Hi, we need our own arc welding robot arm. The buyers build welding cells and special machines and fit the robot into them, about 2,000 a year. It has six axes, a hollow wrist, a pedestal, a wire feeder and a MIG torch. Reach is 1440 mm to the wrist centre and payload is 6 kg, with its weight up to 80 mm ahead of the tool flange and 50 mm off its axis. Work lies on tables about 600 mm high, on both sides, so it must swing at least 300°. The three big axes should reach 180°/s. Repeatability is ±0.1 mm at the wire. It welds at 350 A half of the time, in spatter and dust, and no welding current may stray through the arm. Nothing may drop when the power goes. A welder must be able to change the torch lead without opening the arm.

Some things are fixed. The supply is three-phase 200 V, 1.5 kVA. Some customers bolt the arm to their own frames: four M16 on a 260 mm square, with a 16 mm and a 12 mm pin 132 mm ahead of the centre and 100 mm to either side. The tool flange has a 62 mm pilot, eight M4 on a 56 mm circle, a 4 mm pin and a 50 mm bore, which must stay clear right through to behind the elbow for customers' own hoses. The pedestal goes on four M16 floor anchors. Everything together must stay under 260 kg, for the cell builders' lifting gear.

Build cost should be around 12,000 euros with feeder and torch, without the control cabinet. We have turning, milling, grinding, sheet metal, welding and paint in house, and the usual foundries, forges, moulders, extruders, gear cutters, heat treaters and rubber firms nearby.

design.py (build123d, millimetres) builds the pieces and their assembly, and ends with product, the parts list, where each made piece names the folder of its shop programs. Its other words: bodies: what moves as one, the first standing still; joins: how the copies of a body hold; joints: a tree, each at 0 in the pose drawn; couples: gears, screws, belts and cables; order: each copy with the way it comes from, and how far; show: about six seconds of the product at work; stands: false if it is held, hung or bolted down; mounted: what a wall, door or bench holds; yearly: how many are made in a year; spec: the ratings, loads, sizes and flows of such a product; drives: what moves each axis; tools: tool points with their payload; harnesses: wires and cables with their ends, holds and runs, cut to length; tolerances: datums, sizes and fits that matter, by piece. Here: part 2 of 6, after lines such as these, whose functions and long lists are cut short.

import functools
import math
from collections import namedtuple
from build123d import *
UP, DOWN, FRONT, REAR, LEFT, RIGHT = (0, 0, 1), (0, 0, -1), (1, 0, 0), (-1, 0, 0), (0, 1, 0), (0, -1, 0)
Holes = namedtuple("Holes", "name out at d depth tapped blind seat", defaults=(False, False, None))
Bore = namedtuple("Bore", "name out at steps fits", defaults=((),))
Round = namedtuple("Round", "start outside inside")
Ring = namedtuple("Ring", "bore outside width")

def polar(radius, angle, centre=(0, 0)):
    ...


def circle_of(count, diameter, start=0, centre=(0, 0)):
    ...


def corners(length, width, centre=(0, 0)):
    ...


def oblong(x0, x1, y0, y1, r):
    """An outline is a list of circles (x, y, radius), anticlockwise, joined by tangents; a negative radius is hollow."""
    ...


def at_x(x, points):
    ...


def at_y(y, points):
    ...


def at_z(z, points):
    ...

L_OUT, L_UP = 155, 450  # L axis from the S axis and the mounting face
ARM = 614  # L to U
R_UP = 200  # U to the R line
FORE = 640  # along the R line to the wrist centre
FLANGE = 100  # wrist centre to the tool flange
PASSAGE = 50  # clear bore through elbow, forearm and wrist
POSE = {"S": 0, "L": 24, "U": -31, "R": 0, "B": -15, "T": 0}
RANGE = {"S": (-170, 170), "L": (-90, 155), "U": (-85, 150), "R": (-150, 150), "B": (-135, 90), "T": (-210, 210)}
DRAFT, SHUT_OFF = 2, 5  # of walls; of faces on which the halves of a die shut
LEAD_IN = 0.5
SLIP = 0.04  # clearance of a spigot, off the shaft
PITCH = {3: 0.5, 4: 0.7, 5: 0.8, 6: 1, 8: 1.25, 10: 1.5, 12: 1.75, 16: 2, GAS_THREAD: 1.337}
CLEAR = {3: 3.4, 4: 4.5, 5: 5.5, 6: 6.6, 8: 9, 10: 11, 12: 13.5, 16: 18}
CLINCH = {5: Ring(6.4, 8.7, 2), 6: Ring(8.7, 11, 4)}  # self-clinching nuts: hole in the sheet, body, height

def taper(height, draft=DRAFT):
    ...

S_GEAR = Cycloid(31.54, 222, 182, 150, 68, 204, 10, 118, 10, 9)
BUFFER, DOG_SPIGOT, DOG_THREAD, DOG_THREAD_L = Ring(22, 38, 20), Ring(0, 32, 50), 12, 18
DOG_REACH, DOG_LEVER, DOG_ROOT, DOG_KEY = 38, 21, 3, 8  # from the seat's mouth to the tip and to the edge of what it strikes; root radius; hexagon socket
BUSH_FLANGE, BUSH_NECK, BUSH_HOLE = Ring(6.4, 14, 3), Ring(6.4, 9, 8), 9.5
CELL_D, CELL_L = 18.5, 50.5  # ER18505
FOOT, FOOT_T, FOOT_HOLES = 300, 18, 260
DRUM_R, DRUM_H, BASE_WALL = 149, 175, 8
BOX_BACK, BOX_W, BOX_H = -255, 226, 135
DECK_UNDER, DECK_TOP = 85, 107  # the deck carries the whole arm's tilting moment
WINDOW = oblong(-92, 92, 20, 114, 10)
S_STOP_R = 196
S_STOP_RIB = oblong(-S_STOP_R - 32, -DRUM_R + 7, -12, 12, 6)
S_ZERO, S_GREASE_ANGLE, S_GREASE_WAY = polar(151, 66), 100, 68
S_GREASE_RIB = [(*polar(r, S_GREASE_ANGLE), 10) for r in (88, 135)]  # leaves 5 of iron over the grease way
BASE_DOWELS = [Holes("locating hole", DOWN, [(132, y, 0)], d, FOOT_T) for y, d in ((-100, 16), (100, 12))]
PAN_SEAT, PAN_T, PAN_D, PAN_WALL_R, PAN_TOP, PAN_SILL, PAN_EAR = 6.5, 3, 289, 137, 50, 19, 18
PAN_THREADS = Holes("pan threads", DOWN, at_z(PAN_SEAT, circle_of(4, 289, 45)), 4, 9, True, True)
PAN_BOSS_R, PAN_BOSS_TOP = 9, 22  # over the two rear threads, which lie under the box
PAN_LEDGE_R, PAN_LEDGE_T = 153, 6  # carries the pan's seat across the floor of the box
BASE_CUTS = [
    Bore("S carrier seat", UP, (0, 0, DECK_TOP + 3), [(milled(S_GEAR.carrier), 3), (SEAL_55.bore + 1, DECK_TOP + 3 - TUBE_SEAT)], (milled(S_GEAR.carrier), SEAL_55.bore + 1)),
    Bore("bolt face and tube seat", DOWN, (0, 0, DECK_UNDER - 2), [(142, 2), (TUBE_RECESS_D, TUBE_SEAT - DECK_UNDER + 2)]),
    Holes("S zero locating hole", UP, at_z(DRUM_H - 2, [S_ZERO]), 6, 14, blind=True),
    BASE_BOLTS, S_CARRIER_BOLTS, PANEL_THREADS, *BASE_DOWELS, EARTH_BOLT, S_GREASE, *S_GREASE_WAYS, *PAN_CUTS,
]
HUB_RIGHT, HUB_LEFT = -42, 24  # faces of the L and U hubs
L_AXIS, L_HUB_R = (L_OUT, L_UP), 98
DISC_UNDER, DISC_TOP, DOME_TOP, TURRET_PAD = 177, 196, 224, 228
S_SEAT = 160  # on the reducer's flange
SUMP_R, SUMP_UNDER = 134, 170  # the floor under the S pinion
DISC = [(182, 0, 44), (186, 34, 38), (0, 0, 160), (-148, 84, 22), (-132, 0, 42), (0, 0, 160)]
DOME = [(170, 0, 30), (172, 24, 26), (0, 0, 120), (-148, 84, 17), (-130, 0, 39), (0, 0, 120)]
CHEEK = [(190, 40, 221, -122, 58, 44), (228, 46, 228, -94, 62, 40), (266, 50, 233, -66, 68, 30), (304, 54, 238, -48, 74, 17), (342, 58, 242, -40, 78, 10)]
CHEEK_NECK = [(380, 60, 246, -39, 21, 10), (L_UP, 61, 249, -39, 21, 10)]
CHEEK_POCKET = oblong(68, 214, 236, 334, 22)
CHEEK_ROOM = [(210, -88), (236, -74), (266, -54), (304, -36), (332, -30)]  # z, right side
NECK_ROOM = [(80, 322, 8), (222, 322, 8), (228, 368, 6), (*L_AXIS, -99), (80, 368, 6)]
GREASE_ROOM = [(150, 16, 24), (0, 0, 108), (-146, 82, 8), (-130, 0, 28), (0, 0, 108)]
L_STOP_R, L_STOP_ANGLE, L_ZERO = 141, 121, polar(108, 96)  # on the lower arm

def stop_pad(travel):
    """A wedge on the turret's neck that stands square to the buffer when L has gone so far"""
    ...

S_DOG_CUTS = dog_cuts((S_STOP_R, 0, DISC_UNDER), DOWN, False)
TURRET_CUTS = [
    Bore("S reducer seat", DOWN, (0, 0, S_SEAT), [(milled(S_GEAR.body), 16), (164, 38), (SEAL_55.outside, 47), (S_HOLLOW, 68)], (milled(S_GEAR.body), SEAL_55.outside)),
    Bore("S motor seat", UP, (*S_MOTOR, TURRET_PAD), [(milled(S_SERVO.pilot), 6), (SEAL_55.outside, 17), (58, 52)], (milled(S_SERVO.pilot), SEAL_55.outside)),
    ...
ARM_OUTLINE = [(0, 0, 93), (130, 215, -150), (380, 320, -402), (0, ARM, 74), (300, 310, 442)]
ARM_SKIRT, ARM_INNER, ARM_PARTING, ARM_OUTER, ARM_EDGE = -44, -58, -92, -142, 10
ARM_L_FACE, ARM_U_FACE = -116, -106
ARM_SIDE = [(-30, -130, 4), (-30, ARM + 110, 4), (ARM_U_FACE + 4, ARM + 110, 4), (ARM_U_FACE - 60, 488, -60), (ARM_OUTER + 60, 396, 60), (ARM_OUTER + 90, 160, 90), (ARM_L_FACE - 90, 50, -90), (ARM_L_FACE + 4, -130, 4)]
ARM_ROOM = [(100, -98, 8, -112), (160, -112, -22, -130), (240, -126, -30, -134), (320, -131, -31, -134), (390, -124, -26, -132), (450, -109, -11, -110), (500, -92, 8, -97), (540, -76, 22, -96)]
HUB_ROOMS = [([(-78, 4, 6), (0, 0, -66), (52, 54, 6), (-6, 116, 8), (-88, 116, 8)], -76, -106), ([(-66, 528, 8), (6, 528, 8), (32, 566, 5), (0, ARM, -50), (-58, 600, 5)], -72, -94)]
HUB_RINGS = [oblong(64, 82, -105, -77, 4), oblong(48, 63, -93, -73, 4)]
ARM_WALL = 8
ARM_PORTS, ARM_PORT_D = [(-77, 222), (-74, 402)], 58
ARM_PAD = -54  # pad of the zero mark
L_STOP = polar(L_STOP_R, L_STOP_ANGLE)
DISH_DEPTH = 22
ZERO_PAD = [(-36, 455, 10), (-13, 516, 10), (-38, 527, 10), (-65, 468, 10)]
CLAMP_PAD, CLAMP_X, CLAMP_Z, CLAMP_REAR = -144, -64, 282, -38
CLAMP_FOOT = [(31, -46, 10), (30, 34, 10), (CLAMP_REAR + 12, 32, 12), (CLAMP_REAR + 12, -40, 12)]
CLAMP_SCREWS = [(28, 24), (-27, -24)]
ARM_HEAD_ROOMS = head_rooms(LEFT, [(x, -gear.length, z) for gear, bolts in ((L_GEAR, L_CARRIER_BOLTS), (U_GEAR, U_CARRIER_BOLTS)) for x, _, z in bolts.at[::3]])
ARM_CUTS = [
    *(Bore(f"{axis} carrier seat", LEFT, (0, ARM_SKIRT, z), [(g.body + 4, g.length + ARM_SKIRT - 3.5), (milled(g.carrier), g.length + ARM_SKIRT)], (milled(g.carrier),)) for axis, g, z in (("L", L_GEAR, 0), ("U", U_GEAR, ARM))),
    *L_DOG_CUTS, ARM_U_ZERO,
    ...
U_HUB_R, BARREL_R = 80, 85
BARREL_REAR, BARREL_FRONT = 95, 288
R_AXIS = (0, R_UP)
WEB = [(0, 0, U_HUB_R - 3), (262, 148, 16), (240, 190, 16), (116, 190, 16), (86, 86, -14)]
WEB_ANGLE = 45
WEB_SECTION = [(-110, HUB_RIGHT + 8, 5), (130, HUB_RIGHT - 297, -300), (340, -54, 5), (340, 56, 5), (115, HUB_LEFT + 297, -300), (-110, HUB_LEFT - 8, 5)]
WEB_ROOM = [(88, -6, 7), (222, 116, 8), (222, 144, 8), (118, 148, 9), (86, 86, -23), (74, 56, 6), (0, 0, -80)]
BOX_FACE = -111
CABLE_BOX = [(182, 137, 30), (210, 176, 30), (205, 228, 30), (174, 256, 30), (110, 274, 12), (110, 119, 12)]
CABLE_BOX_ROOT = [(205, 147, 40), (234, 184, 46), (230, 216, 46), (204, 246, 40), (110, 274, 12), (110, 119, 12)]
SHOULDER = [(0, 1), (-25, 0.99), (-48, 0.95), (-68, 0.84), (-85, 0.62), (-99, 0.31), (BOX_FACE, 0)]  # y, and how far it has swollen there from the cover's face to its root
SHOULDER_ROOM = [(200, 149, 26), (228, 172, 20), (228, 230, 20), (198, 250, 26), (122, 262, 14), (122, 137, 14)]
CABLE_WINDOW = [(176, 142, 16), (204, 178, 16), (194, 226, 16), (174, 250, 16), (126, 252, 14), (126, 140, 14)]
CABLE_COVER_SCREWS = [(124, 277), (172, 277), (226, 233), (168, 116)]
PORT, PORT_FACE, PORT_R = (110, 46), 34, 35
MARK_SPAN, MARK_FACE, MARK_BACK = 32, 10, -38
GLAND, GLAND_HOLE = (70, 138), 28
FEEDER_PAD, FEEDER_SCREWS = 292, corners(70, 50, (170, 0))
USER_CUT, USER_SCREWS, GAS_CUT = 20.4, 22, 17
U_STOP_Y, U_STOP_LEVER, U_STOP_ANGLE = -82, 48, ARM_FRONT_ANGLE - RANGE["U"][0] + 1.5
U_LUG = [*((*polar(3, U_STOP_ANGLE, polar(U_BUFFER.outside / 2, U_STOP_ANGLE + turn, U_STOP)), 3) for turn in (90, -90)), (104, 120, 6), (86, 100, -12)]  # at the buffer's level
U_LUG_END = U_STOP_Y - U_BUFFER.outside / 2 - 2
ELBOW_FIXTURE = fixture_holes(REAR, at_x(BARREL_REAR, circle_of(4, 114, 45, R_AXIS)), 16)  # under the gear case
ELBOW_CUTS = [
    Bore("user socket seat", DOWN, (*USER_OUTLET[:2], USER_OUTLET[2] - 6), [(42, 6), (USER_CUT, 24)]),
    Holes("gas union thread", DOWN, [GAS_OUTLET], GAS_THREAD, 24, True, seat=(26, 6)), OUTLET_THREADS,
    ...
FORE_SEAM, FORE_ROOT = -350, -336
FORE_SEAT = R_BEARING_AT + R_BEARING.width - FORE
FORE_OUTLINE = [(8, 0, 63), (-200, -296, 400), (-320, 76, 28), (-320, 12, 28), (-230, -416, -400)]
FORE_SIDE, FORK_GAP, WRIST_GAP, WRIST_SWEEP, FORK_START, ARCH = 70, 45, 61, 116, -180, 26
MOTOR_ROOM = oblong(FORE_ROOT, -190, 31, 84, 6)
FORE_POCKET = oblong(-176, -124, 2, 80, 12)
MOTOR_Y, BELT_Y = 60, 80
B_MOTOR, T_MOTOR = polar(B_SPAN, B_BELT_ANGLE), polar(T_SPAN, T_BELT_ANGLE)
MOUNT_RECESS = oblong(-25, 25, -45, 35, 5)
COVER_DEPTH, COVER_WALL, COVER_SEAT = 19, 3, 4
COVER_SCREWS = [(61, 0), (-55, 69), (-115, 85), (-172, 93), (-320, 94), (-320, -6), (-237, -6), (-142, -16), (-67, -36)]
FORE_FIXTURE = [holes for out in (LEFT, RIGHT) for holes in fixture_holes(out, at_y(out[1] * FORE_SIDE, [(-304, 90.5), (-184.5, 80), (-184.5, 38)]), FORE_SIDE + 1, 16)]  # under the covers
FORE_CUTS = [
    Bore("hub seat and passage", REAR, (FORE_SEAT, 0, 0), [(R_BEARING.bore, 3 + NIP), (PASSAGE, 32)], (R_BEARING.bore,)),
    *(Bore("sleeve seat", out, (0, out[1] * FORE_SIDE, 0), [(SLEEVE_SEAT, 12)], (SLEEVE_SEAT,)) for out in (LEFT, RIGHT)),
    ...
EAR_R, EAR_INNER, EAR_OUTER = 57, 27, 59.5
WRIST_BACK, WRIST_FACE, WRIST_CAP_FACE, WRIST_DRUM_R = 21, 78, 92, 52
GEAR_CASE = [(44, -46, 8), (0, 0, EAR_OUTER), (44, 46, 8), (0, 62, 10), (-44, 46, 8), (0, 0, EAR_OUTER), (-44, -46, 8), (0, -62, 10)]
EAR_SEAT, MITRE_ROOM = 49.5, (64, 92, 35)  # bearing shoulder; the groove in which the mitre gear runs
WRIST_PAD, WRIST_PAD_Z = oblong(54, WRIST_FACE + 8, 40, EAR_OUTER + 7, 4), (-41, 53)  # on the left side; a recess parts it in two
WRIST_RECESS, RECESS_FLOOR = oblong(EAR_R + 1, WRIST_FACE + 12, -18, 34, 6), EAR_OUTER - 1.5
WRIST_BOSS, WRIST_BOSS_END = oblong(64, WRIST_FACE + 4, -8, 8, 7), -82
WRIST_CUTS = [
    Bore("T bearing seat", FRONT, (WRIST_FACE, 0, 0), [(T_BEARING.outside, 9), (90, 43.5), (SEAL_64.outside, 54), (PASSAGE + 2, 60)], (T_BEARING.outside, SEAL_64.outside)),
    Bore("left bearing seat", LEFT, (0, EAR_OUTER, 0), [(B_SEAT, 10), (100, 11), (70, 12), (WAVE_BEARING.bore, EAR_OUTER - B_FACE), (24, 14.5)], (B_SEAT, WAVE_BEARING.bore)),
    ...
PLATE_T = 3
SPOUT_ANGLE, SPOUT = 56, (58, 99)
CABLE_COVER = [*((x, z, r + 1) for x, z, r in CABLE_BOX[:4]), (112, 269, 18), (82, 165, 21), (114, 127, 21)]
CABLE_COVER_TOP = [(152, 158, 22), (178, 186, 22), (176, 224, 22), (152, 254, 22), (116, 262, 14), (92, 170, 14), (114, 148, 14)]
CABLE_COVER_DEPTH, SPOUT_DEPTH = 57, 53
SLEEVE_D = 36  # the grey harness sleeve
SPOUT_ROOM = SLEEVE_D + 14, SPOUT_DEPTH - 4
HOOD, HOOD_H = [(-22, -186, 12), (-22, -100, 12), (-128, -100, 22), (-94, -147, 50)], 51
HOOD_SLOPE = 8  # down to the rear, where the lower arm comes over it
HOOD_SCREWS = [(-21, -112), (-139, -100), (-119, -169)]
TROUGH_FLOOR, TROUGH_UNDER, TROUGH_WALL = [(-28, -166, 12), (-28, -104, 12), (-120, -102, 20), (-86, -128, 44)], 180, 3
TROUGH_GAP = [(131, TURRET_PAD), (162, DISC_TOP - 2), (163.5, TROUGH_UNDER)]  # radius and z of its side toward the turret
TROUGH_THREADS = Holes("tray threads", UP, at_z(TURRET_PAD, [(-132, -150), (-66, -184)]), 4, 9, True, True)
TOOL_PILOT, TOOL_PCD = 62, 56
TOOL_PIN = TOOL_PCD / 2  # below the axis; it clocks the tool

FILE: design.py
DOG_SOCKET = Holes("key socket", UP, [(0, 0, DOG_REACH)], DOG_KEY, DOG_KEY + 3, blind=True)

# ---------------------------------------------------------------- torch mount (origin: tool flange; x along the T axis)
ADAPTER = Round(-4, [(68, 18)], [(TOOL_PILOT + SLIP, 0), (20, 18)])  # its recess is bored easy, so that pilot and dowel go in together
ADAPTER_BOLTS = Holes("screw holes", UP, at_z(10, circle_of(8, TOOL_PCD, 22.5)), CLEAR[4], 10, seat=(8, 8))
# No metal bridges the insulating disc: the screws stand in bushes, and the dowels of each side end 3 short of the other
MOUNT_BOLTS, MOUNT_DOWELS, ADAPTER_DOWELS = circle_of(4, 36, 45), circle_of(2, 36), circle_of(2, 36, 90)
ADAPTER_PIN = Holes("flange dowel hole", DOWN, [(0, -TOOL_PIN, 0)], 4, 7, blind=True)
ADAPTER_HOLES = [ADAPTER_BOLTS, ADAPTER_PIN, Holes("mount threads", UP, at_z(18, MOUNT_BOLTS), 6, 18, True), Holes("dowel holes", UP, at_z(18, ADAPTER_DOWELS), 5, 12, blind=True)]
INSULATOR = Round(18, [(68, 26)], [(20, 26)])
INSULATOR_HOLES = [Holes("screw holes", UP, at_z(26, MOUNT_BOLTS), BUSH_HOLE, 8), Holes("dowel holes", UP, at_z(26, MOUNT_DOWELS + ADAPTER_DOWELS), 5.05, 8)]
TORCH_AT, TORCH_ANGLE = (94, 185), 27  # top of the torch clamp; lean of the torch to the T axis
MOUNT_START, MOUNT_T, MOUNT_R, KNUCKLE_W, KNUCKLE = 26, 14, 34, 42, -80


def by_torch(along, across):
    """A point given along and across the torch, as x and z of the tool flange."""
    return polar(across, 90 - TORCH_ANGLE, polar(along, -TORCH_ANGLE, TORCH_AT))


MOUNT_SIDE = [(MOUNT_START, -MOUNT_R - 2), (MOUNT_START + MOUNT_T, -MOUNT_R - 2), (MOUNT_START + MOUNT_T, 84), by_torch(0, KNUCKLE), by_torch(-38, KNUCKLE), by_torch(-38, KNUCKLE - 20), (MOUNT_START, 56)]
MOUNT_PLAN = [(0, 0, MOUNT_R), (KNUCKLE_W / 2 + 60, 62, -60), (KNUCKLE_W / 2 - 2, 150, 2), (2 - KNUCKLE_W / 2, 150, 2), (-KNUCKLE_W / 2 - 60, 62, -60)]
MOUNT_HOLES = [Holes("screw holes", FRONT, at_x(MOUNT_START + 6, MOUNT_BOLTS), BUSH_HOLE, 6, seat=(15, 8)), Holes("dowel holes", FRONT, at_x(MOUNT_START + MOUNT_T, MOUNT_DOWELS), 5, MOUNT_T)]
KNUCKLE_BOLT, KNUCKLE_DOWELS = -19, (-15, 15)
KNUCKLE_OUT = at_y(0, [polar(1, 90 - TORCH_ANGLE)])[0]
KNUCKLE_HOLES = [
    Holes("holder thread", KNUCKLE_OUT, at_y(0, [by_torch(KNUCKLE_BOLT, KNUCKLE)]), 10, 18, True, True),
    Holes("dowel holes", KNUCKLE_OUT, [at_y(y, [by_torch(KNUCKLE_BOLT, KNUCKLE)])[0] for y in KNUCKLE_DOWELS], 5, 10, blind=True),
]
# The holder: x along the torch, z across it
TORCH_SHANK, HOLDER_L, HOLDER_R = 30, 38, 12
TORCH_KEYWAY = (5, TORCH_SHANK / 2 + 2.5)  # opposite the slit; the key of the shank puts the bent neck back within 0.1 degree
HOLDER_SIDE = [(0, 32), (0, -40), (-38, -56), (-38, KNUCKLE), (12, KNUCKLE), (HOLDER_L, -46), (HOLDER_L, 32)]
HOLDER_BOLT = Holes("knuckle bolt", UP, [(KNUCKLE_BOLT, 0, KNUCKLE + 15)], CLEAR[10], 15, seat=(18, 22))
PINCH_BOLTS = Holes("pinch bolts", LEFT, at_y(13, [(10, 23), (28, 23)]), CLEAR[5], 13, seat=(10, 8))
PINCH_THREADS = Holes("pinch threads", RIGHT, at_y(-KNUCKLE_W / 2, [(10, 23), (28, 23)]), 5, KNUCKLE_W / 2, True)
HOLDER_DOWELS = Holes("dowel holes", DOWN, [(KNUCKLE_BOLT, y, KNUCKLE) for y in KNUCKLE_DOWELS], 5, 10, blind=True)
HOLDER_CUTS = [Bore("torch seat", FRONT, (HOLDER_L, 0, 0), [(TORCH_SHANK, HOLDER_L)], (TORCH_SHANK,)), HOLDER_BOLT, PINCH_BOLTS, PINCH_THREADS, HOLDER_DOWELS]
SLIT = 2
TORCH_BODY, NECK_D, NECK_L, NECK_R, NECK_BEND, NOZZLE_AT, TIP_AT = -175, 20, 180, 100, 22, 24, 105

# ---------------------------------------------------------------- harness clamp, clips and sheet pieces
BEND_R, BEND_K = 3, 0.38
CLAMP_H, CLAMP_WALL, CLAMP_EDGE = SLEEVE_D + 10, 3.5, 9
CLAMP_CROWN = [(21, -14, 16), (21, 20, 16), (CLAMP_REAR + 16, 20, 16), (CLAMP_REAR + 16, -14, 16)]
CLAMP_ROWS = [(0, 0), (0.35, 0.12), (0.7, 0.48), (1, 1)]  # share of its height, and of the way from foot to crown
CLAMP_HOLES = Holes("screw holes", UP, at_z(5, CLAMP_SCREWS), CLEAR[5], 5)
CONDUIT_D, CONDUIT_OFF = 40, 28
CONDUIT_THREAD = Holes("conduit holder thread", *at_y(0, [polar(1, 180 - DRAFT)]), at_y(0, [polar(21, 90 - DRAFT, (CLAMP_REAR, 0))]), 6, 11, True, True)
TRUNK_D, CLIP_T, CLIP_W, CLIP_LEG = 21, 1.5, 14, 6.5
CLAMP_INSERT, CLAMP_SQUEEZE = Ring(17, SLEEVE_D, CLIP_W), 1  # grips the bare wires where a grey sleeve ends; the clamp's screws draw it so far shut
Bend = namedtuple("Bend", "at away angle")  # the middle of the bend in the flat, the way to what folds, and its angle


def bend_length(t, angle=90):
    return math.radians(abs(angle)) * (BEND_R + BEND_K * t)


def set_back(t):
    """From the middle of a square bend in the flat to the outer face of its flange."""
    return BEND_R + t - bend_length(t) / 2


def clip_reach(d):
    return d / 2 + CLIP_T + CLIP_LEG


TRUNK_CLIP_Z, TRAY_CLIP = 264, (-38, -164)
# The mast hangs from the tray down the cable tube and turns the trunk with the turret, so that a loop in the base takes up S
MAST_Y, MAST_W, MAST_TIES = -TRUNK_D / 2 - CLIP_T, 14, (190, 206)
MAST_SCREWS = [(clip_reach(TRUNK_D), z) for z in (TRUNK_CLIP_Z, TRUNK_CLIP_Z - 20)]
TRAY = [(-20, -188, 12), (0, -70, -8), (28, -54, 8), (30, 21, 4), (12, 21, 4), (0, -32, -8), (-22, -46, 6), (-36, -49, -8), (-58, -49, -8), (-72, -46, 6), (-112, -52, 12), (-128, -100, 24), (-94, -147, 52)]
TRAY_BENDS = [Bend((22, MAST_Y - PLATE_T - set_back(PLATE_T)), (0, 1), 90)]
TRAY_HOLES = [
    Holes("hood and clip nuts", UP, at_z(PLATE_T, [*HOOD_SCREWS, (TRAY_CLIP[0], TRAY_CLIP[1] + clip_reach(SLEEVE_D))]), CLINCH[5].bore, PLATE_T),
    Holes("mast nuts", LEFT, [(x, MAST_Y - PLATE_T, z - TURRET_PAD) for x, z in MAST_SCREWS], CLINCH[5].bore, PLATE_T),
]
PLATE_WINDOW, PLATE_TIES = oblong(124, 192, 176, 248, 14), [(148, 254), (144, 170)]
TONGUE_BEND, TONGUE_W, TONGUE_TIE = Bend((186, 232), (-1, 0), -90), 12, 26  # it points the wrist's harness into the barrel
ELBOW_CLIP = polar(77, SPOUT_ANGLE, SPOUT)
PLATE_HOLES = [Holes("clip nut", UP, at_z(PLATE_T, [polar(clip_reach(SLEEVE_D), SPOUT_ANGLE - 90, ELBOW_CLIP)]), CLINCH[5].bore, PLATE_T)]
# The connector panel: x to the robot's left, y up
PANEL, PANEL_T = oblong(-108, 108, 4, 131, 5), 5
POWER_SOCKET, ENCODER_SOCKET, USER_SOCKET, GAS_PORT, EARTH_STUD = (70, 67), (0, 67), (-50, 92), (-80, 94), (-72, 68)
Bulkhead = namedtuple("Bulkhead", "cut screws flange")
POWER_SIZE, ENCODER_SIZE = Bulkhead((35, 86), (32, 103), (43, 113)), Bulkhead((35, 64), (32, 83), (43, 93))  # sizes 16 B and 10 B; their hoods are 57 wide over the levers
SHELF_SCREWS, SHELF_Z = [(-76, 46), (-36, 46)], 24
PANEL_TAPS = [
    Holes("socket threads", DOWN, at_z(0, corners(*POWER_SIZE.screws, POWER_SOCKET) + corners(*ENCODER_SIZE.screws, ENCODER_SOCKET)), 4, PANEL_T, True),
    Holes("user socket threads", DOWN, at_z(0, corners(USER_SCREWS, USER_SCREWS, USER_SOCKET)), 3, PANEL_T, True),
    Holes("earth thread", UP, at_z(PANEL_T, [EARTH_STUD]), 5, PANEL_T, True),
]
SHELF_BENDS = [Bend((BOX_BACK + set_back(PLATE_T), -56), (-1, 0), 90)]
BASE_CLIP, BASE_CLIP_ANGLE, CELL_AT, BOARD_AT = (-148, 6), -50, (-168, -68), (-216, -56)
BOARD, BOARD_T, BOARD_HOLES, STANDOFF = (36, 56), 1.6, corners(27, 47), 6
SHELF_HOLES = [
    Holes("clip nuts", UP, at_z(PLATE_T, [polar(clip_reach(TRUNK_D), BASE_CLIP_ANGLE + 90, BASE_CLIP), polar(clip_reach(CELL_D), 90, CELL_AT)]), CLINCH[5].bore, PLATE_T),
    Holes("standoff threads", UP, at_z(PLATE_T, [(x + BOARD_AT[0], y + BOARD_AT[1]) for x, y in BOARD_HOLES]), 3, PLATE_T, True),
    Holes("panel nuts", REAR, at_x(BOX_BACK, [(y, z - SHELF_Z) for y, z in SHELF_SCREWS]), CLINCH[5].bore, PLATE_T),
]
MARK_T = 2

# ---------------------------------------------------------------- wire feeder (origin as the elbow housing)
STAND_X, STAND_L, STAND_W, STAND_H, STAND_LIP = 170, 110, 136, 58, 26
STAND_WEB = STAND_L / 2 - set_back(PLATE_T)
STAND_TOP = STAND_WEB + STAND_H - 2 * set_back(PLATE_T)
STAND_BENDS = [Bend((way * x, 0), (way, 0), angle) for x, angle in ((STAND_TOP, -90), (STAND_WEB, 90)) for way in (1, -1)]
DECK_SCREWS = corners(STAND_L + STAND_LIP, 104, (STAND_X, 0))
STAND_HOLES = [Holes("deck nuts", UP, at_z(STAND_H, corners(STAND_L + STAND_LIP, 104)), CLINCH[6].bore, PLATE_T)]
DECK_Z, DECK_T, PAD_T = FEEDER_PAD + STAND_H, 3, 10
FEEDER_FOOT = (-24, 252, -72, 112)
PAD_OVERHANG = 6  # with the rim, 16 of creepage at least from the live feeder to the earthed deck
PAD_POCKETS = Holes("rooms for the deck screws", DOWN, at_z(0, DECK_SCREWS), 13, 4)
DECK_BENDS = [Bend((100, FEEDER_FOOT[2] - 4), (0, -1), -90)]
DECK_WINDOWS = [oblong(118, 196, -46, 80, 15), oblong(14, 80, -44, 14, 15)]  # under the insulator, where the deck carries least: they save weight on L
DECK_SLANT = 12  # the flange's rear corner is cut back so far, clear of the lower arm when U is on its buffer
FEEDER_BOLTS = [(-14, 30), (214, -38), (220, 102), (20, 102)]  # their earthed washers stand 8 from the case
# The stay on the deck's flange holds the end of the supply bundle, and takes its pull off the lug, the gas elbow and the plug
STAY_AT, STAY_W, STAY_FOOT, STAY_OUT, STAY_LEAN = (40, DECK_BENDS[0].at[1] - set_back(DECK_T), -12), 22, 44, 76, 17
STAY_BENDS = [Bend((set_back(DECK_T), 0), (-1, 0), 90)]
STAY_SCREWS = [(15, 0), (35, 0)]
DECK_HOLES = [Holes("feeder nuts", UP, at_z(DECK_T, FEEDER_BOLTS), CLINCH[6].bore, DECK_T), Holes("stay nuts", RIGHT, [(STAY_AT[0] + x, *STAY_AT[1:]) for x, _ in STAY_SCREWS], CLINCH[5].bore, DECK_T)]
STAY_HOLE = Holes("holder nut", REAR, [(0, 0, STAY_OUT)], CLINCH[6].bore, DECK_T)
FEEDER_Z = DECK_Z + DECK_T + PAD_T
FEEDER_CASE = (0, 232, -22, 88, 3, 240)  # from here on z is measured from the feeder's foot
WIRE_Y, WIRE_Z, PIN_DEPTH = -66, 87, 50
DRIVE_REAR, DRIVE_MIDDLE, DRIVE_FRONT, DRIVE_SIDE, DRIVE_TOP = -14, 74, 206, -92, 142
FEED_ROLLS, ROLL_D = corners(56, 38, (DRIVE_MIDDLE, WIRE_Z)), 37
KNOB_OUT, KNOB_Y, KNOB_LEAN = 84, -54, 24  # each knob stands on a yoke at the end of its pressure arm, and leans toward the other
HANDLE_END, GUARD_ANGLE, GUARD_ROOT, TORCH_CABLE_D, CABLE_SOCKET = 356, 7, 30, 26, 28
GUARD_R, GUARD_BEND, GUARD_TURNS, GUARD_CUFF = 270, 33, 10, Ring(TORCH_CABLE_D + 2, 40, 40)
TAIL_R, TAIL_BEND, TAIL_TURN = 100, 20, -30  # the soft tail of the cuff leads the cable's loop out beside the forearm
BOOT_R, BOOT_BEND, BOOT_TURN = 90, 28, -105  # the torch's rubber boot bends with the loop

# ---------------------------------------------------------------- pedestal
PEDESTAL_H, PEDESTAL_FOOT, PEDESTAL_FOOT_T, PEDESTAL_TOP, PEDESTAL_TOP_T = 550, 530, 15, 420, 19  # the top is faced from 20 after welding
WALL_T, WALL_LOW, WALL_HIGH, ANCHORS = 6, 450, 370, corners(484, 484)  # for the cell's four M16 floor anchors
WALL_RISE = PEDESTAL_H - PEDESTAL_FOOT_T - PEDESTAL_TOP_T
WALL_LEAN = math.degrees(math.atan((WALL_LOW - WALL_HIGH) / 2 / WALL_RISE))
PEDESTAL_TAPS = [Holes("robot threads", UP, at_z(PEDESTAL_TOP_T, corners(FOOT_HOLES, FOOT_HOLES)), 16, PEDESTAL_TOP_T, True), Holes("lifting threads", UP, at_z(PEDESTAL_TOP_T, corners(330, 330)), 12, PEDESTAL_TOP_T, True)]
PEDESTAL_DOWELS = [holes._replace(out=UP, at=[(x, y, PEDESTAL_TOP_T) for x, y, _ in holes.at], depth=PEDESTAL_TOP_T) for holes in BASE_DOWELS]

BASE = Pos(0, 0, PEDESTAL_H)
TURRET = BASE * Rot(0, 0, POSE["S"])
LOWER = TURRET * Pos(L_OUT, 0, L_UP) * Rot(0, POSE["L"], 0)
ELBOW = LOWER * Pos(0, 0, ARM) * Rot(0, -POSE["U"], 0)
FOREARM = ELBOW * Pos(FORE, 0, R_UP) * Rot(POSE["R"], 0, 0)
WRIST = FOREARM * Rot(0, -POSE["B"], 0)
TOOL = WRIST * Pos(FLANGE, 0, 0) * Rot(POSE["T"], 0, 0)
TORCH = TOOL * Pos(TORCH_AT[0], 0, TORCH_AT[1]) * Rot(0, TORCH_ANGLE, 0)
FEEDER = ELBOW * Pos(0, 0, FEEDER_Z)


# ================================================================ features


def tangent_points(circles):
    """For each circle of an outline: where the tangent arrives, the middle of its arc, and where the next one leaves."""
    normals = []
    for (x0, y0, r0), (x1, y1, r1) in zip(circles, circles[1:] + circles[:1]):
        normals.append(math.degrees(math.atan2(y1 - y0, x1 - x0) - math.acos((r0 - r1) / math.hypot(x1 - x0, y1 - y0))))
    arcs = []
    for (x, y, r), arrive, leave in zip(circles, normals[-1:] + normals, normals):
        turn = (leave - arrive) % 360 if r > 0 else -((arrive - leave) % 360)
        arcs.append([polar(r, arrive + part * turn, (x, y)) for part in (0, 0.5, 1)])
    return arcs


def outline(circles, plane=Plane.XY, inset=0):
    """The face inside an outline of circles and tangents."""
    circles = [(x, y, r - inset) for x, y, r in circles]
    if len(circles) == 1:
        return plane * Face(Wire.make_circle(circles[0][2], Plane((*circles[0][:2], 0))))
    arcs, edges = tangent_points(circles), []
    for arc, following in zip(arcs, arcs[1:] + arcs[:1]):
        edges += [Edge.make_three_point_arc(*arc), Edge.make_line(arc[2], following[0])]
    return plane * Face(Wire(edges))


def blend(first, last, share):
    """The outline that lies so far on the way from one to another."""
    return [tuple(u + share * (v - u) for u, v in zip(one, other)) for one, other in zip(first, last)]


def polygon(points, plane=Plane.XY):
    return plane * Face(Wire.make_polygon(points))


def pad(circles, plane, start, end, widest=None, draft=DRAFT, edge=(0, 0), inset=0):
    """An outline raised from start to end over a plane, drafted away from the level "widest", with rounded edges at its ends."""
    widest = start if widest is None else widest
    levels = [start, widest, end] if min(start, end) < widest < max(start, end) else [start, end]
    solid = Solid.make_loft([outline(circles, plane.offset(h), inset + abs(h - widest) * math.tan(math.radians(draft))).outer_wire() for h in levels], ruled=True)
    for level, radius in zip((start, end), edge):
        if radius:
            solid = solid.fillet(radius, edges_on(solid, plane.offset(level)))
    return solid


def edges_on(shape, plane):
    return [e for e in shape.edges() if all(abs(plane.to_local_coords(e @ t).Z) < 1e-3 for t in (0, 0.5, 1))]


def frame(at, out, x=None):
    """The place whose z points along out."""
    return Plane(at, x_dir=x or (LEFT if abs(out[0]) == 1 else FRONT), z_dir=out).location


def spun(points):
    """A solid of revolution about z, from (radius, z) points."""
    points = [p for p, before in zip(points, points[-1:] + points) if math.dist(p, before) > 1e-6]
    return Solid.revolve(polygon(points, Plane.XZ), 360, Axis.Z)


def tap_drill(d):
    return round(20 * (d - PITCH[d])) / 20


def drilled_depth(holes):
    """A blind thread's core hole runs on for two and a half pitches."""
    return holes.depth + (2.5 * PITCH[holes.d] if holes.tapped and holes.blind else 0)


def hole_tool(holes):
    r, core = holes.d / 2, (tap_drill(holes.d) if holes.tapped else holes.d) / 2
    top = [(0, holes.seat[1]), (holes.seat[0] / 2, holes.seat[1]), (holes.seat[0] / 2, 0), (r, 0)] if holes.seat else [(0, 0.5), (r, 0.5)]
    floor = -drilled_depth(holes)
    end = [(core, -holes.depth), (core, floor), (0, floor - core * math.tan(math.radians(31 if any(word in holes.name for word in ("dowel", "head room", "S grease")) else 20)))] if holes.blind else [(0, floor)]
    return spun([*top, (r, -holes.depth), *end])


def bore_tool(bore):
    points, level = [], 0
    for d, depth in bore.steps:
        points += [(d / 2 + LEAD_IN, level), (d / 2, level - LEAD_IN)] if d in bore.fits else [(d / 2, level)]
        points.append((d / 2, level := -depth))
    return spun([(0, 0.5), (points[0][0], 0.5), *points, (0, level)])


def machine(cuts):
    """Cuts bores and holes in the part that is being built."""
    for cut in cuts:
        if isinstance(cut, Bore):
            add(frame(cut.at, cut.out) * bore_tool(cut), mode=Mode.SUBTRACT)
    if holes := [frame(at, cut.out) * tool for cut in cuts if isinstance(cut, Holes) for tool in [hole_tool(cut)] for at in cut.at]:
        add(holes, mode=Mode.SUBTRACT)


def block(x0, x1, y0, y1, z0, z1):
    return Solid.make_box(abs(x1 - x0), abs(y1 - y0), abs(z1 - z0), Plane((min(x0, x1), min(y0, y1), min(z0, z1))))


def rod(d, start, end):
    way = Vector(end) - Vector(start)
    return Solid.make_cylinder(d / 2, way.length, Plane(start, z_dir=way))


def side_pad(circles, y0, y1, widest=None, **options):
    """A pad whose outline is drawn in x and z, from y0 to y1."""
    return pad(circles, Plane.XZ, -y0, -y1, None if widest is None else -widest, **options)


# ================================================================ castings
# Each *_form is the outside as cast, with "stock" on the faces that are machined; each *_room is what its core leaves free.


def base_form(stock=0):
    with BuildPart() as form:
        add(pad([(0, 0, DRUM_R)], Plane.XY, 0, DRUM_H, draft=1, edge=(0, 2)))
        add(pad(oblong(BOX_BACK - 4.5, -60, -BOX_W / 2, BOX_W / 2, 10), Plane.XY, -stock, BOX_H, draft=1, edge=(0, 4)))
        add(pad(oblong(-FOOT / 2, FOOT / 2, -FOOT / 2, FOOT / 2, 20), Plane.XY, -stock, FOOT_T, edge=(0, 0.5), inset=-stock / 30))
        add(pad(S_STOP_RIB, Plane.XY, BOX_H - 1, DISC_UNDER - DOG_LEVER, draft=1.5, edge=(0, 3)))
        add(pad(S_STOP_RIB, Plane.XY, BOX_H - 1, BOX_H + 2.5, draft=40, inset=-3.5))
        add(pad([(*S_ZERO, 10.5)], Plane.XY, FOOT_T - 1, DRUM_H - 2, draft=1, edge=(0, 1)))
        if not stock:
            add(block(BOX_BACK - 10, BOX_BACK, -BOX_W, BOX_W, -1, DRUM_H), mode=Mode.SUBTRACT)
        add(pad([(0, 0, DRUM_R - BASE_WALL - 3)], Plane.XY, DRUM_H + 1, DECK_TOP - 2, edge=(0, 6)), mode=Mode.SUBTRACT)
        add(pad(S_GREASE_RIB, Plane.XY, DECK_TOP - 3, DECK_TOP + 2, draft=20))
        add(pad([(0, 0, S_GEAR.carrier / 2 + 12)], Plane.XY, DECK_TOP - 3, DECK_TOP + 3 + stock, draft=10))
    return form.part


def base_room():
    with BuildPart() as room:
        add(pad(oblong(BOX_BACK + 15, -60, BASE_WALL - BOX_W / 2, BOX_W / 2 - BASE_WALL, 12), Plane.XY, BASE_WALL, BOX_H - BASE_WALL, draft=1, edge=(5, 5)))
        add(pad([(0, 0, DRUM_R - 3)], Plane.XY, DRUM_H, DECK_UNDER - 2, draft=1), mode=Mode.SUBTRACT)
        add(pad(oblong(-S_STOP_R - 10, -S_STOP_R + 10, -BOX_W / 2, BOX_W / 2, 6), Plane.XY, BOX_H, BOX_H - 36, draft=2, edge=(0, 3)), mode=Mode.SUBTRACT)  # carries the stop rib
        add(pad([(0, 0, PAN_LEDGE_R)], Plane.XY, 0, PAN_SEAT + PAN_LEDGE_T, edge=(0, 3)), mode=Mode.SUBTRACT)
        add([pad([(x, y, PAN_BOSS_R)], Plane.XY, 0, PAN_BOSS_TOP, edge=(0, 3)) for x, y, _ in PAN_THREADS.at if x < 0], mode=Mode.SUBTRACT)
        add(pad([(0, 0, DRUM_R - BASE_WALL)], Plane.XY, -10, DECK_UNDER - 2, draft=1, edge=(0, 6)))
        add(pad(WINDOW, Plane.YZ, BOX_BACK - 10, BOX_BACK + 25, draft=0))
    return room.part


def make_base():
    with BuildPart() as base:
        add(base_form())
        add(base_room(), mode=Mode.SUBTRACT)
        machine(BASE_CUTS)
    return base.part


def cheek_section(z, rear, front, right, left, radius):
    lean = math.tan(math.radians(DRAFT))
    ahead = [(front - r - lean * abs(y), y, r) for y, r in ((HUB_RIGHT + 13, 10), (0, 9), (left - 8, 8))]
    behind = [(rear + r + lean * abs(y), y, r) for y, r in ((left - 8, 8), (0, 9), (right + radius, radius))]
    return outline(ahead + behind, Plane.XY.offset(z))


def roof(level, rise, reach=300):
    """All that lies beyond a face which is drafted to both sides of y = 0; rise is 1 above and -1 below."""
    fall = rise * reach * math.tan(math.radians(1))
    return Solid.extrude(polygon([(-reach, level - fall), (0, level), (reach, level - fall), (reach, level + rise * 50), (-reach, level + rise * 50)], Plane.YZ.offset(-reach)), (2 * reach, 0, 0))

def turret_form(stock=0):
    with BuildPart() as form:
        loft([outline(DISC, Plane.XY.offset(DISC_UNDER - 2 * stock)), outline(DISC, Plane.XY.offset(DISC_TOP - 4)), outline(DISC, Plane.XY.offset(DISC_TOP), 3), outline(DOME, Plane.XY.offset(DOME_TOP + 1))], ruled=True)
        add(roof(DOME_TOP, 1), mode=Mode.SUBTRACT)
        if stock:
            add(roof(DISC_UNDER - 1.9 * stock, -1), mode=Mode.SUBTRACT)
        add(pad([(0, 0, 118)], Plane.XY, DISC_UNDER + 1, S_SEAT - 2 * stock, draft=0) - roof(S_SEAT - (1.5 * stock or 10), -1))
        add(pad([(0, 0, SUMP_R)], Plane.XY, DISC_UNDER + 1, SUMP_UNDER - 1, draft=0) - roof(SUMP_UNDER, -1))
        motor_pad = [(-38, -78, 11), (-34, 0, 11), (-38, 88, 11), (-147, 83, 16), (-130, 0, 37), (-108, -48, 11)]
        add(pad(motor_pad, Plane.XY, DISC_TOP, TURRET_PAD + 2 * stock, draft=0) - roof(TURRET_PAD + (1.5 * stock or 10), 1))
        add(side_pad(oblong(36, 84, DISC_UNDER + 1, DISC_UNDER + 31, 8), 100, 208, draft=1, edge=(0, 4)))  # zero mark lug
        loft([cheek_section(*row) for row in CHEEK])
        loft([cheek_section(*row) for row in CHEEK[-1:] + CHEEK_NECK], ruled=True)
        add(side_pad([(*L_AXIS, L_HUB_R)], HUB_RIGHT - stock, HUB_LEFT, 0))
        add([side_pad(stop_pad(end + math.copysign(1, end)), 0, ARM_SKIRT + DOG_LEVER, edge=(0, 2)) for end in RANGE["L"]])
        add(side_pad([(L_OUT + 0.8 * L_ZERO[0], L_UP + 0.8 * L_ZERO[1], 17), (L_OUT + L_ZERO[0], L_UP + L_ZERO[1], 9)], 0, -39))  # zero lug
        if stock:
            add(side_pad(oblong(L_OUT - 68, L_OUT + 68, L_UP - 68, L_UP + 68, 12), HUB_LEFT - 1, HUB_LEFT + stock, draft=20))
    return form.part


def cheek_room():
    with BuildPart() as room:
        loft([outline([(206, -16, 10), (206, 34, 10), (76, 34, 10), (90, right + 24, 24)], Plane.XY.offset(z)) for z, right in CHEEK_ROOM], ruled=True)
        add(side_pad(NECK_ROOM, -29, 12, draft=0, edge=(4, 4)))
        add(side_pad(CHEEK_POCKET, 20, 110, draft=1))
        add(pad([(S_STOP_R, 0, 25), (S_STOP_R + 4, -30, 25)], Plane.XY, DISC_TOP, DISC_UNDER + DOG_SPIGOT.width + S_DOG_CUTS[1].depth, edge=(0, 8)), mode=Mode.SUBTRACT)  # boss round the stop dog
    return room.part


def grease_room():
    with BuildPart() as room:
        add(pad(GREASE_ROOM, Plane.XY, 189, 202, draft=0, edge=(4, 4)))
        add(pad([(0, 0, 44)], Plane.XY, 195, 203, draft=0), mode=Mode.SUBTRACT)
    return room.part


def make_turret():
    with BuildPart() as turret:
        add(turret_form())
        add([cheek_room(), grease_room()], mode=Mode.SUBTRACT)
        machine(TURRET_CUTS)
    return turret.part


def arm_form(stock=0):
    with BuildPart() as form:
        add(side_pad(ARM_OUTLINE, ARM_INNER, ARM_OUTER - 5, ARM_PARTING, edge=(ARM_EDGE, 0)))
        extrude(outline(ARM_SIDE, Plane.YZ), 200, both=True, mode=Mode.INTERSECT)
        fillet([e for e in form.edges() if max((e @ 0).Y, (e @ 1).Y) < ARM_PARTING - 1 and abs((e % 0.5).X) < 0.999 or e.geom_type == GeomType.CIRCLE and e.center().Y < ARM_PARTING - 1], ARM_EDGE)
        for z, radius, face, dish in ((0, 90, ARM_L_FACE, 34), (ARM, 71, ARM_U_FACE, 22)):
            add(side_pad([(0, z, radius + 1)], ARM_INNER - 14, ARM_SKIRT + stock))
            add(side_pad([(0, z, dish)], face - 1, face + DISH_DEPTH, draft=10, edge=(0, 5)), mode=Mode.SUBTRACT)
        add(side_pad([(*L_STOP, 26)], ARM_INNER - 1, ARM_SKIRT + stock))
        add(side_pad(ZERO_PAD, ARM_INNER - 1, ARM_PAD + stock, draft=10))
        add(side_pad([(CLAMP_X + x, CLAMP_Z + z, r) for x, z, r in CLAMP_FOOT], ARM_OUTER + ARM_EDGE + 1, CLAMP_PAD - stock, inset=-0.3))
    return form.part


def arm_room():
    with BuildPart() as room:
        loft([outline(oblong(rear, front, outer, ARM_INNER - ARM_WALL, 6), Plane.XY.offset(z)) for z, rear, front, outer in ARM_ROOM], ruled=True)
        add([side_pad(circles, inner, outer, draft=0, edge=(4, 4)) for circles, inner, outer in HUB_ROOMS])
        for radius, height, draft in ((44, 12, 30), (27, 68, 3)):  # a thicker wall and a boss behind the stop dog
            add(side_pad([(*L_STOP, radius)], ARM_INNER, ARM_INNER - height, draft=draft), mode=Mode.SUBTRACT)
        add(side_pad([(*L_STOP, 20), (*polar(30, 200, L_STOP), 20)], ARM_INNER, ARM_OUTER, draft=0), mode=Mode.SUBTRACT)  # ties the boss to the rear and outer walls
        for z, section in zip((0, ARM), HUB_RINGS):
            revolve(outline(section, Plane.XY.offset(z)), Axis((0, 0, z), LEFT))
        add([side_pad([(*port, ARM_PORT_D / 2)], ARM_INNER - ARM_WALL - 2, ARM_INNER + 1, draft=0) for port in ARM_PORTS])
    return room.part


def make_lower_arm():
    with BuildPart() as arm:
        add(arm_form())
        add(arm_room(), mode=Mode.SUBTRACT)
        machine(ARM_CUTS)
        machine([ARM_HEAD_ROOMS])
    return arm.part


def elbow_form(stock=0):
    slope = Plane((0, 0, 0), x_dir=at_y(0, [polar(1, WEB_ANGLE)])[0], z_dir=at_y(0, [polar(1, WEB_ANGLE + 90)])[0])
    with BuildPart() as barrel:
        add(rod(2 * BARREL_R, (BARREL_REAR - 8, *R_AXIS), (BARREL_FRONT + 8, *R_AXIS)))
        loft([outline(blend(CABLE_BOX, CABLE_BOX_ROOT, share), Plane.XZ.offset(-y), taper(BOX_FACE - y)) for y, share in SHOULDER])
        if stock:
            add(side_pad(CABLE_BOX, BOX_FACE, BOX_FACE - stock))
        loft([outline([(0, 136, 20), (*GLAND, 20), (52, 190, 30)], Plane.YZ.offset(x), inset) for x, inset in ((BARREL_REAR - 8, 0), (135, 0), (150, 5), (170, 18))], ruled=True)
        for x, way in ((BARREL_REAR, -1), (BARREL_FRONT, 1)):
            extrude(polygon([(x + way * stock * 0.6, -130), (x + way * stock * 1.6, 0), (x + way * stock * 0.6, 130), (x + way * 20, 130), (x + way * 20, -130)]), 2 * R_UP, dir=UP, mode=Mode.SUBTRACT)
    with BuildPart() as form:
        add(side_pad(WEB, -90, 90, 0))
        extrude(outline(WEB_SECTION, slope), 200, both=True, mode=Mode.INTERSECT)
        fillet([e for e in form.edges() if min(abs((e @ 0).Y), abs((e @ 1).Y)) > 1 and (e.geom_type != GeomType.LINE or abs((e % 0.5).dot(slope.z_dir)) < 0.999)], 9)
        add(barrel.part)
        add(side_pad([(0, 0, U_HUB_R)], HUB_RIGHT - stock, HUB_LEFT + stock, 0))
        add(side_pad([(*PORT, PORT_R + 2)], 0, PORT_FACE + stock))
        add(side_pad([(*PORT, PORT_R + 2)], 0, HUB_RIGHT + 4, edge=(0, 9)))
        add(side_pad([(-10, -98, 5), (-2, -60, 5), (-40, -50, 5), (-51, -85, 5)], MARK_BACK, MARK_FACE + stock, 0))  # zero mark lug
        add(side_pad(U_LUG, 0, U_LUG_END, edge=(0, 2), inset=taper(U_STOP_Y)))
        for x in {x for x, _ in FEEDER_SCREWS}:
            add(side_pad(oblong(x - 14, x + 14, 250, FEEDER_PAD + 3, 4), -38, 38, 0))
        if not stock:
            add(block(BARREL_REAR, BARREL_FRONT, -50, 50, FEEDER_PAD, FEEDER_PAD + 10), mode=Mode.SUBTRACT)
    return form.part


def elbow_room():
    with BuildPart() as room:
        add(pad([(*R_AXIS, BARREL_R - 8)], Plane.YZ, BARREL_REAR + 13, BARREL_FRONT - 40, draft=0, edge=(5, 5)))
        add(pad([(20, 150, 13), (*GLAND, GLAND_HOLE / 2 + 0.5), (45, 175, 13)], Plane.YZ, BARREL_REAR + 14, 146, draft=0, edge=(0, 8)))
        add(side_pad(SHOULDER_ROOM, -36, BOX_FACE + 18, draft=0, edge=(5, 8)))
        add(side_pad(CABLE_WINDOW, -20, BOX_FACE - 4, draft=0))
        add(side_pad(WEB_ROOM, HUB_RIGHT + 10, HUB_LEFT - 10, draft=0, edge=(5, 5)))
        add(side_pad([(*PORT, 22)], 0, PORT_FACE + 4, draft=0))
    return room.part


def make_elbow_housing():
    with BuildPart() as housing:
        add(elbow_form())
        add(elbow_room(), mode=Mode.SUBTRACT)
        machine(ELBOW_CUTS + ELBOW_FIXTURE)
    return housing.part


def fore_form(stock=0):
    with BuildPart() as form:
        add(side_pad(FORE_OUTLINE, -FORE_SIDE - stock, FORE_SIDE + stock, 0))
        root = [(0, FORE_SEAT - 2 * stock), (56 + stock, FORE_SEAT - stock), (56 + stock, FORE_SEAM - 1), (BARREL_R - 1, FORE_SEAM), (BARREL_R - 1, FORE_SEAM + 10), (FORK_GAP + 2, FORE_ROOT + 48), (0, FORE_ROOT + 50)]
        add((frame((0, 0, 0), FRONT) * spun(root)) & block(-400, 0, 1 - FORE_SIDE, FORE_SIDE - 1, -100, 100))
        for way in (1, -1):
            add(side_pad(MOTOR_ROOM, 0, way * (FORE_SIDE + 5), draft=-1), mode=Mode.SUBTRACT)
            add(side_pad(FORE_POCKET, way * (FORE_SIDE + 5), way * (FORK_GAP + 7), draft=3, edge=(0, 4)), mode=Mode.SUBTRACT)
    return form.part


def fork_room():
    """Between the prongs: the arch under the motors, the opening on top and the recess in which the wrist swings."""
    with BuildPart() as room:
        add(pad(oblong(FORE_ROOT, 0, -FORK_GAP, FORK_GAP, 3), Plane.XY, -110, ARCH, draft=0))
        add(pad(oblong(FORK_START, 60, -FORK_GAP, FORK_GAP, FORK_GAP - 6), Plane.XY, 0, 130, draft=0))
        add(frame((0, 0, 0), LEFT) * spun([(0, -WRIST_GAP), (WRIST_SWEEP - 4, -WRIST_GAP), (WRIST_SWEEP + 4, 1 - FORK_GAP), (WRIST_SWEEP + 4, FORK_GAP - 1), (WRIST_SWEEP - 4, WRIST_GAP), (0, WRIST_GAP)]))
    return room.part


def mount_recess(motor):
    return [(x + motor[0], z + motor[1], r) for x, z, r in MOUNT_RECESS]


def make_forearm():
    with BuildPart() as forearm:
        add(fore_form())
        add(fork_room(), mode=Mode.SUBTRACT)
        for way, motor in ((1, B_MOTOR), (-1, T_MOTOR)):
            add(side_pad(mount_recess(motor), way * MOTOR_Y, way * (FORE_SIDE + 1), draft=0), mode=Mode.SUBTRACT)
        machine(FORE_CUTS + FORE_FIXTURE)
    return forearm.part


def wrist_form(stock=0):
    with BuildPart() as form:
        add(rod(2 * EAR_R, (0, -EAR_OUTER - 6, 0), (0, EAR_OUTER + 6, 0)))
        add(pad([(0, 0, WRIST_DRUM_R)], Plane.YZ, WRIST_BACK - 2, WRIST_FACE - 2, draft=0))
        loft([outline([(0.7 * y, 0.7 * z, 0.7 * r) for y, z, r in GEAR_CASE], Plane.YZ.offset(WRIST_FACE - 34)), outline(GEAR_CASE, Plane.YZ.offset(WRIST_FACE - 14)), outline(GEAR_CASE, Plane.YZ.offset(WRIST_FACE + 6))], ruled=True)
        add([pad(WRIST_PAD, Plane.XY, *WRIST_PAD_Z, 0, draft=1.5), pad(WRIST_BOSS, Plane.XY, -WRIST_DRUM_R, WRIST_BOSS_END, edge=(0, 3))])
        for way in (1, -1):
            add(pad(oblong(-90, WRIST_BACK - 1, -EAR_INNER, EAR_INNER, 4), Plane.XY, 0, way * 80, draft=-1.5), mode=Mode.SUBTRACT)
        add(pad(oblong(-90, WRIST_FACE + 1.5 * stock, -EAR_OUTER - 1.5 * stock, EAR_OUTER + 1.5 * stock, 2), Plane.XY, -80, 80, 0, draft=1.2) if stock else block(-90, WRIST_FACE, -EAR_OUTER, EAR_OUTER, -80, 80), mode=Mode.INTERSECT)
    return form.part


def make_wrist_body():
    inner, outer, floor = MITRE_ROOM
    with BuildPart() as wrist:
        add(wrist_form())
        machine(WRIST_CUTS)
        extrude(outline(WRIST_RECESS, Plane.XZ.offset(-RECESS_FLOOR)), EAR_OUTER - RECESS_FLOOR, dir=LEFT, mode=Mode.SUBTRACT)
        with BuildSketch(Plane.XZ.offset(floor)):
            Circle(outer / 2)
            Circle(inner / 2, mode=Mode.SUBTRACT)
        extrude(amount=10, mode=Mode.SUBTRACT)
    return wrist.part


def cover_holes(way):
    return Holes("screw holes", (0, way, 0), at_y(way * (FORE_SIDE + COVER_SEAT), COVER_SCREWS), CLEAR[4], COVER_SEAT)


def side_cover_form(way):
    rim, top, inset = way * FORE_SIDE, way * (FORE_SIDE + COVER_DEPTH), FORE_SIDE * math.tan(math.radians(DRAFT))
    with BuildPart() as hollow:
        add(side_pad(FORE_OUTLINE, rim - way, top - way * COVER_WALL, draft=3, edge=(0, 10), inset=inset + COVER_WALL))
        add([side_pad([(*at, 7)], rim - 2 * way, top, draft=-3) for at in COVER_SCREWS], mode=Mode.SUBTRACT)
    with BuildPart() as form:
        add(side_pad(FORE_OUTLINE, rim, top, draft=3, edge=(0, 13), inset=inset))
        add(hollow.part, mode=Mode.SUBTRACT)
        add([side_pad([(*at, 4)], rim + way * COVER_SEAT, top + way, draft=-2.5) for at in COVER_SCREWS], mode=Mode.SUBTRACT)
    return form.part


def make_left_cover():
    with BuildPart() as cover:
        add(side_cover_form(1))
        machine([cover_holes(1)])
    return cover.part


def make_right_cover():
    with BuildPart() as cover:
        add(make_left_cover())
        mirror(about=Plane.XZ, mode=Mode.REPLACE)
    return cover.part


CABLE_COVER_RIM = BOX_FACE - PLATE_T
CABLE_COVER_HOLES = Holes("screw holes", RIGHT, at_y(CABLE_COVER_RIM - 8, CABLE_COVER_SCREWS), CLEAR[5], 8)


def arch(width, height, below):
    return [(width / 2, -below - 1, 1), (0, height - width / 2, width / 2), (-width / 2, -below - 1, 1)]


def tunnel(width, height, below, start, end, place):
    """An arch that stands on the plane of a place and runs along its x."""
    with BuildPart() as form:
        extrude(outline(arch(width, height, below), Plane.YZ.offset(start)), end - start)
        add(pad(oblong(start, end, -width, width, 8), Plane.XY, -below, height + 1, draft=SHUT_OFF), mode=Mode.INTERSECT)
    return place * form.part


SPOUT_PLACE = frame((SPOUT[0], CABLE_COVER_RIM, SPOUT[1]), RIGHT) * Rot(0, 0, SPOUT_ANGLE)


def spout():
    return tunnel(SLEEVE_D + 22, SPOUT_DEPTH, 0, 0, 69, SPOUT_PLACE)


def cable_cover_form():
    def dome(inset, below):
        with BuildPart() as part:
            top = Plane.XZ.offset(CABLE_COVER_DEPTH - CABLE_COVER_RIM - inset)
            loft([outline(CABLE_COVER, Plane.XZ.offset(-CABLE_COVER_RIM - below), inset), outline(CABLE_COVER, Plane.XZ.offset(12 - CABLE_COVER_RIM), inset + 1), outline(CABLE_COVER_TOP, top, inset * 0.6)], ruled=True)
            fillet(edges_on(part.part, top), 9 - inset)
        return part.part

    with BuildPart() as hollow:
        add(dome(4, 1))
        add([side_pad([(*at, 8)], CABLE_COVER_RIM + 2, CABLE_COVER_RIM - CABLE_COVER_DEPTH, draft=-2) for at in CABLE_COVER_SCREWS], mode=Mode.SUBTRACT)
    with BuildPart() as form:
        add(dome(0, 0))
        add(spout())
        add(hollow.part, mode=Mode.SUBTRACT)
        add(tunnel(*SPOUT_ROOM, 1, -10, 73, SPOUT_PLACE), mode=Mode.SUBTRACT)
        add([side_pad([(x, z, 4.75)] + [(x, z + 12, 4.75)] * (z > R_UP + PASSAGE), y, CABLE_COVER_RIM - CABLE_COVER_DEPTH - 1, draft=-2) for x, y, z in CABLE_COVER_HOLES.at], mode=Mode.SUBTRACT)
    return form.part


def make_cable_cover():
    with BuildPart() as cover:
        add(cable_cover_form())
        machine([CABLE_COVER_HOLES])
    return cover.part


TRAY_TOP = TURRET_PAD + PLATE_T
HOOD_HOLES = Holes("screw holes", UP, at_z(TRAY_TOP + 5, HOOD_SCREWS), CLEAR[5], 5)


def hood_outside(inset=0):
    top = Plane(Pos(0, 0, TRAY_TOP + HOOD_H - inset) * Rot(0, -HOOD_SLOPE, 0))
    with BuildPart() as form:
        loft([outline(HOOD, Plane.XY.offset(TRAY_TOP - inset), inset), outline(HOOD, top, inset + 3.2)], ruled=True)
        fillet(edges_on(form.part, top), 7 - inset)
    return form.part


def hood_form():
    with BuildPart() as hollow:
        add(hood_outside(3.5))
        add([pad([(*at, 7.5)], Plane.XY, TRAY_TOP - 4, TRAY_TOP + HOOD_H, draft=-2) for at in HOOD_SCREWS], mode=Mode.SUBTRACT)
    with BuildPart() as form:
        add(hood_outside())
        add(hollow.part, mode=Mode.SUBTRACT)
        add(tunnel(SLEEVE_D + 8, SLEEVE_D + 6, 1, -16, 16, Pos(-10, -164, TRAY_TOP)), mode=Mode.SUBTRACT)
        add(tunnel(64, 35, 1, -20, 20, Pos(-68, -84, TRAY_TOP) * Rot(0, 0, 90)), mode=Mode.SUBTRACT)
        add([pad([(x, y, 4.75)], Plane.XY, z, TRAY_TOP + HOOD_H + 1, draft=-1.5) for x, y, z in HOOD_HOLES.at], mode=Mode.SUBTRACT)
    return form.part


def make_cable_hood():
    with BuildPart() as hood:
        add(hood_form())
        machine([HOOD_HOLES])
    return hood.part


def trough_outside(inset=0):
    top, under = TURRET_PAD + inset, TROUGH_UNDER + inset
    (r0, z0), knee, (r1, z1) = ((r + 1.3 * inset, z) for r, z in TROUGH_GAP)
    with BuildPart() as form:
        loft([outline(HOOD, Plane.XY.offset(top), inset), outline(HOOD, Plane.XY.offset(TURRET_PAD - 8), inset + 0.5), outline(TROUGH_FLOOR, Plane.XY.offset(under), 0.6 * inset)], ruled=True)
        fillet(edges_on(form.part, Plane.XY.offset(under)), 7 - inset)
        revolve(polygon([(0, z0 + 5), (r0, z0 + 5), (r0, z0), knee, (r1, z1), (r1, z1 - 5), (0, z1 - 5)], Plane.XZ), mode=Mode.SUBTRACT)
    return form.part


def trough_form():
    with BuildPart() as hollow:
        add(trough_outside(TROUGH_WALL))
        add([pad([(x, y, 3.75)], Plane.XY, z + 4, TROUGH_UNDER, draft=-1.5) for x, y, z in TROUGH_THREADS.at], mode=Mode.SUBTRACT)
    with BuildPart() as form:
        add(trough_outside())
        add(hollow.part, mode=Mode.SUBTRACT)
    return form.part


def make_cable_trough():
    with BuildPart() as trough:
        add(trough_form())
        machine([TROUGH_THREADS])
    return trough.part


def clamp_outside(inset=0):
    with BuildPart() as form:
        loft([outline(blend(CLAMP_FOOT, CLAMP_CROWN, share), Plane.XY.offset(rise * CLAMP_H - inset), inset + taper(rise * CLAMP_H)) for rise, share in CLAMP_ROWS])
        fillet(edges_on(form.part, Plane.XY.offset(CLAMP_H - inset)), CLAMP_EDGE - inset)
    return form.part
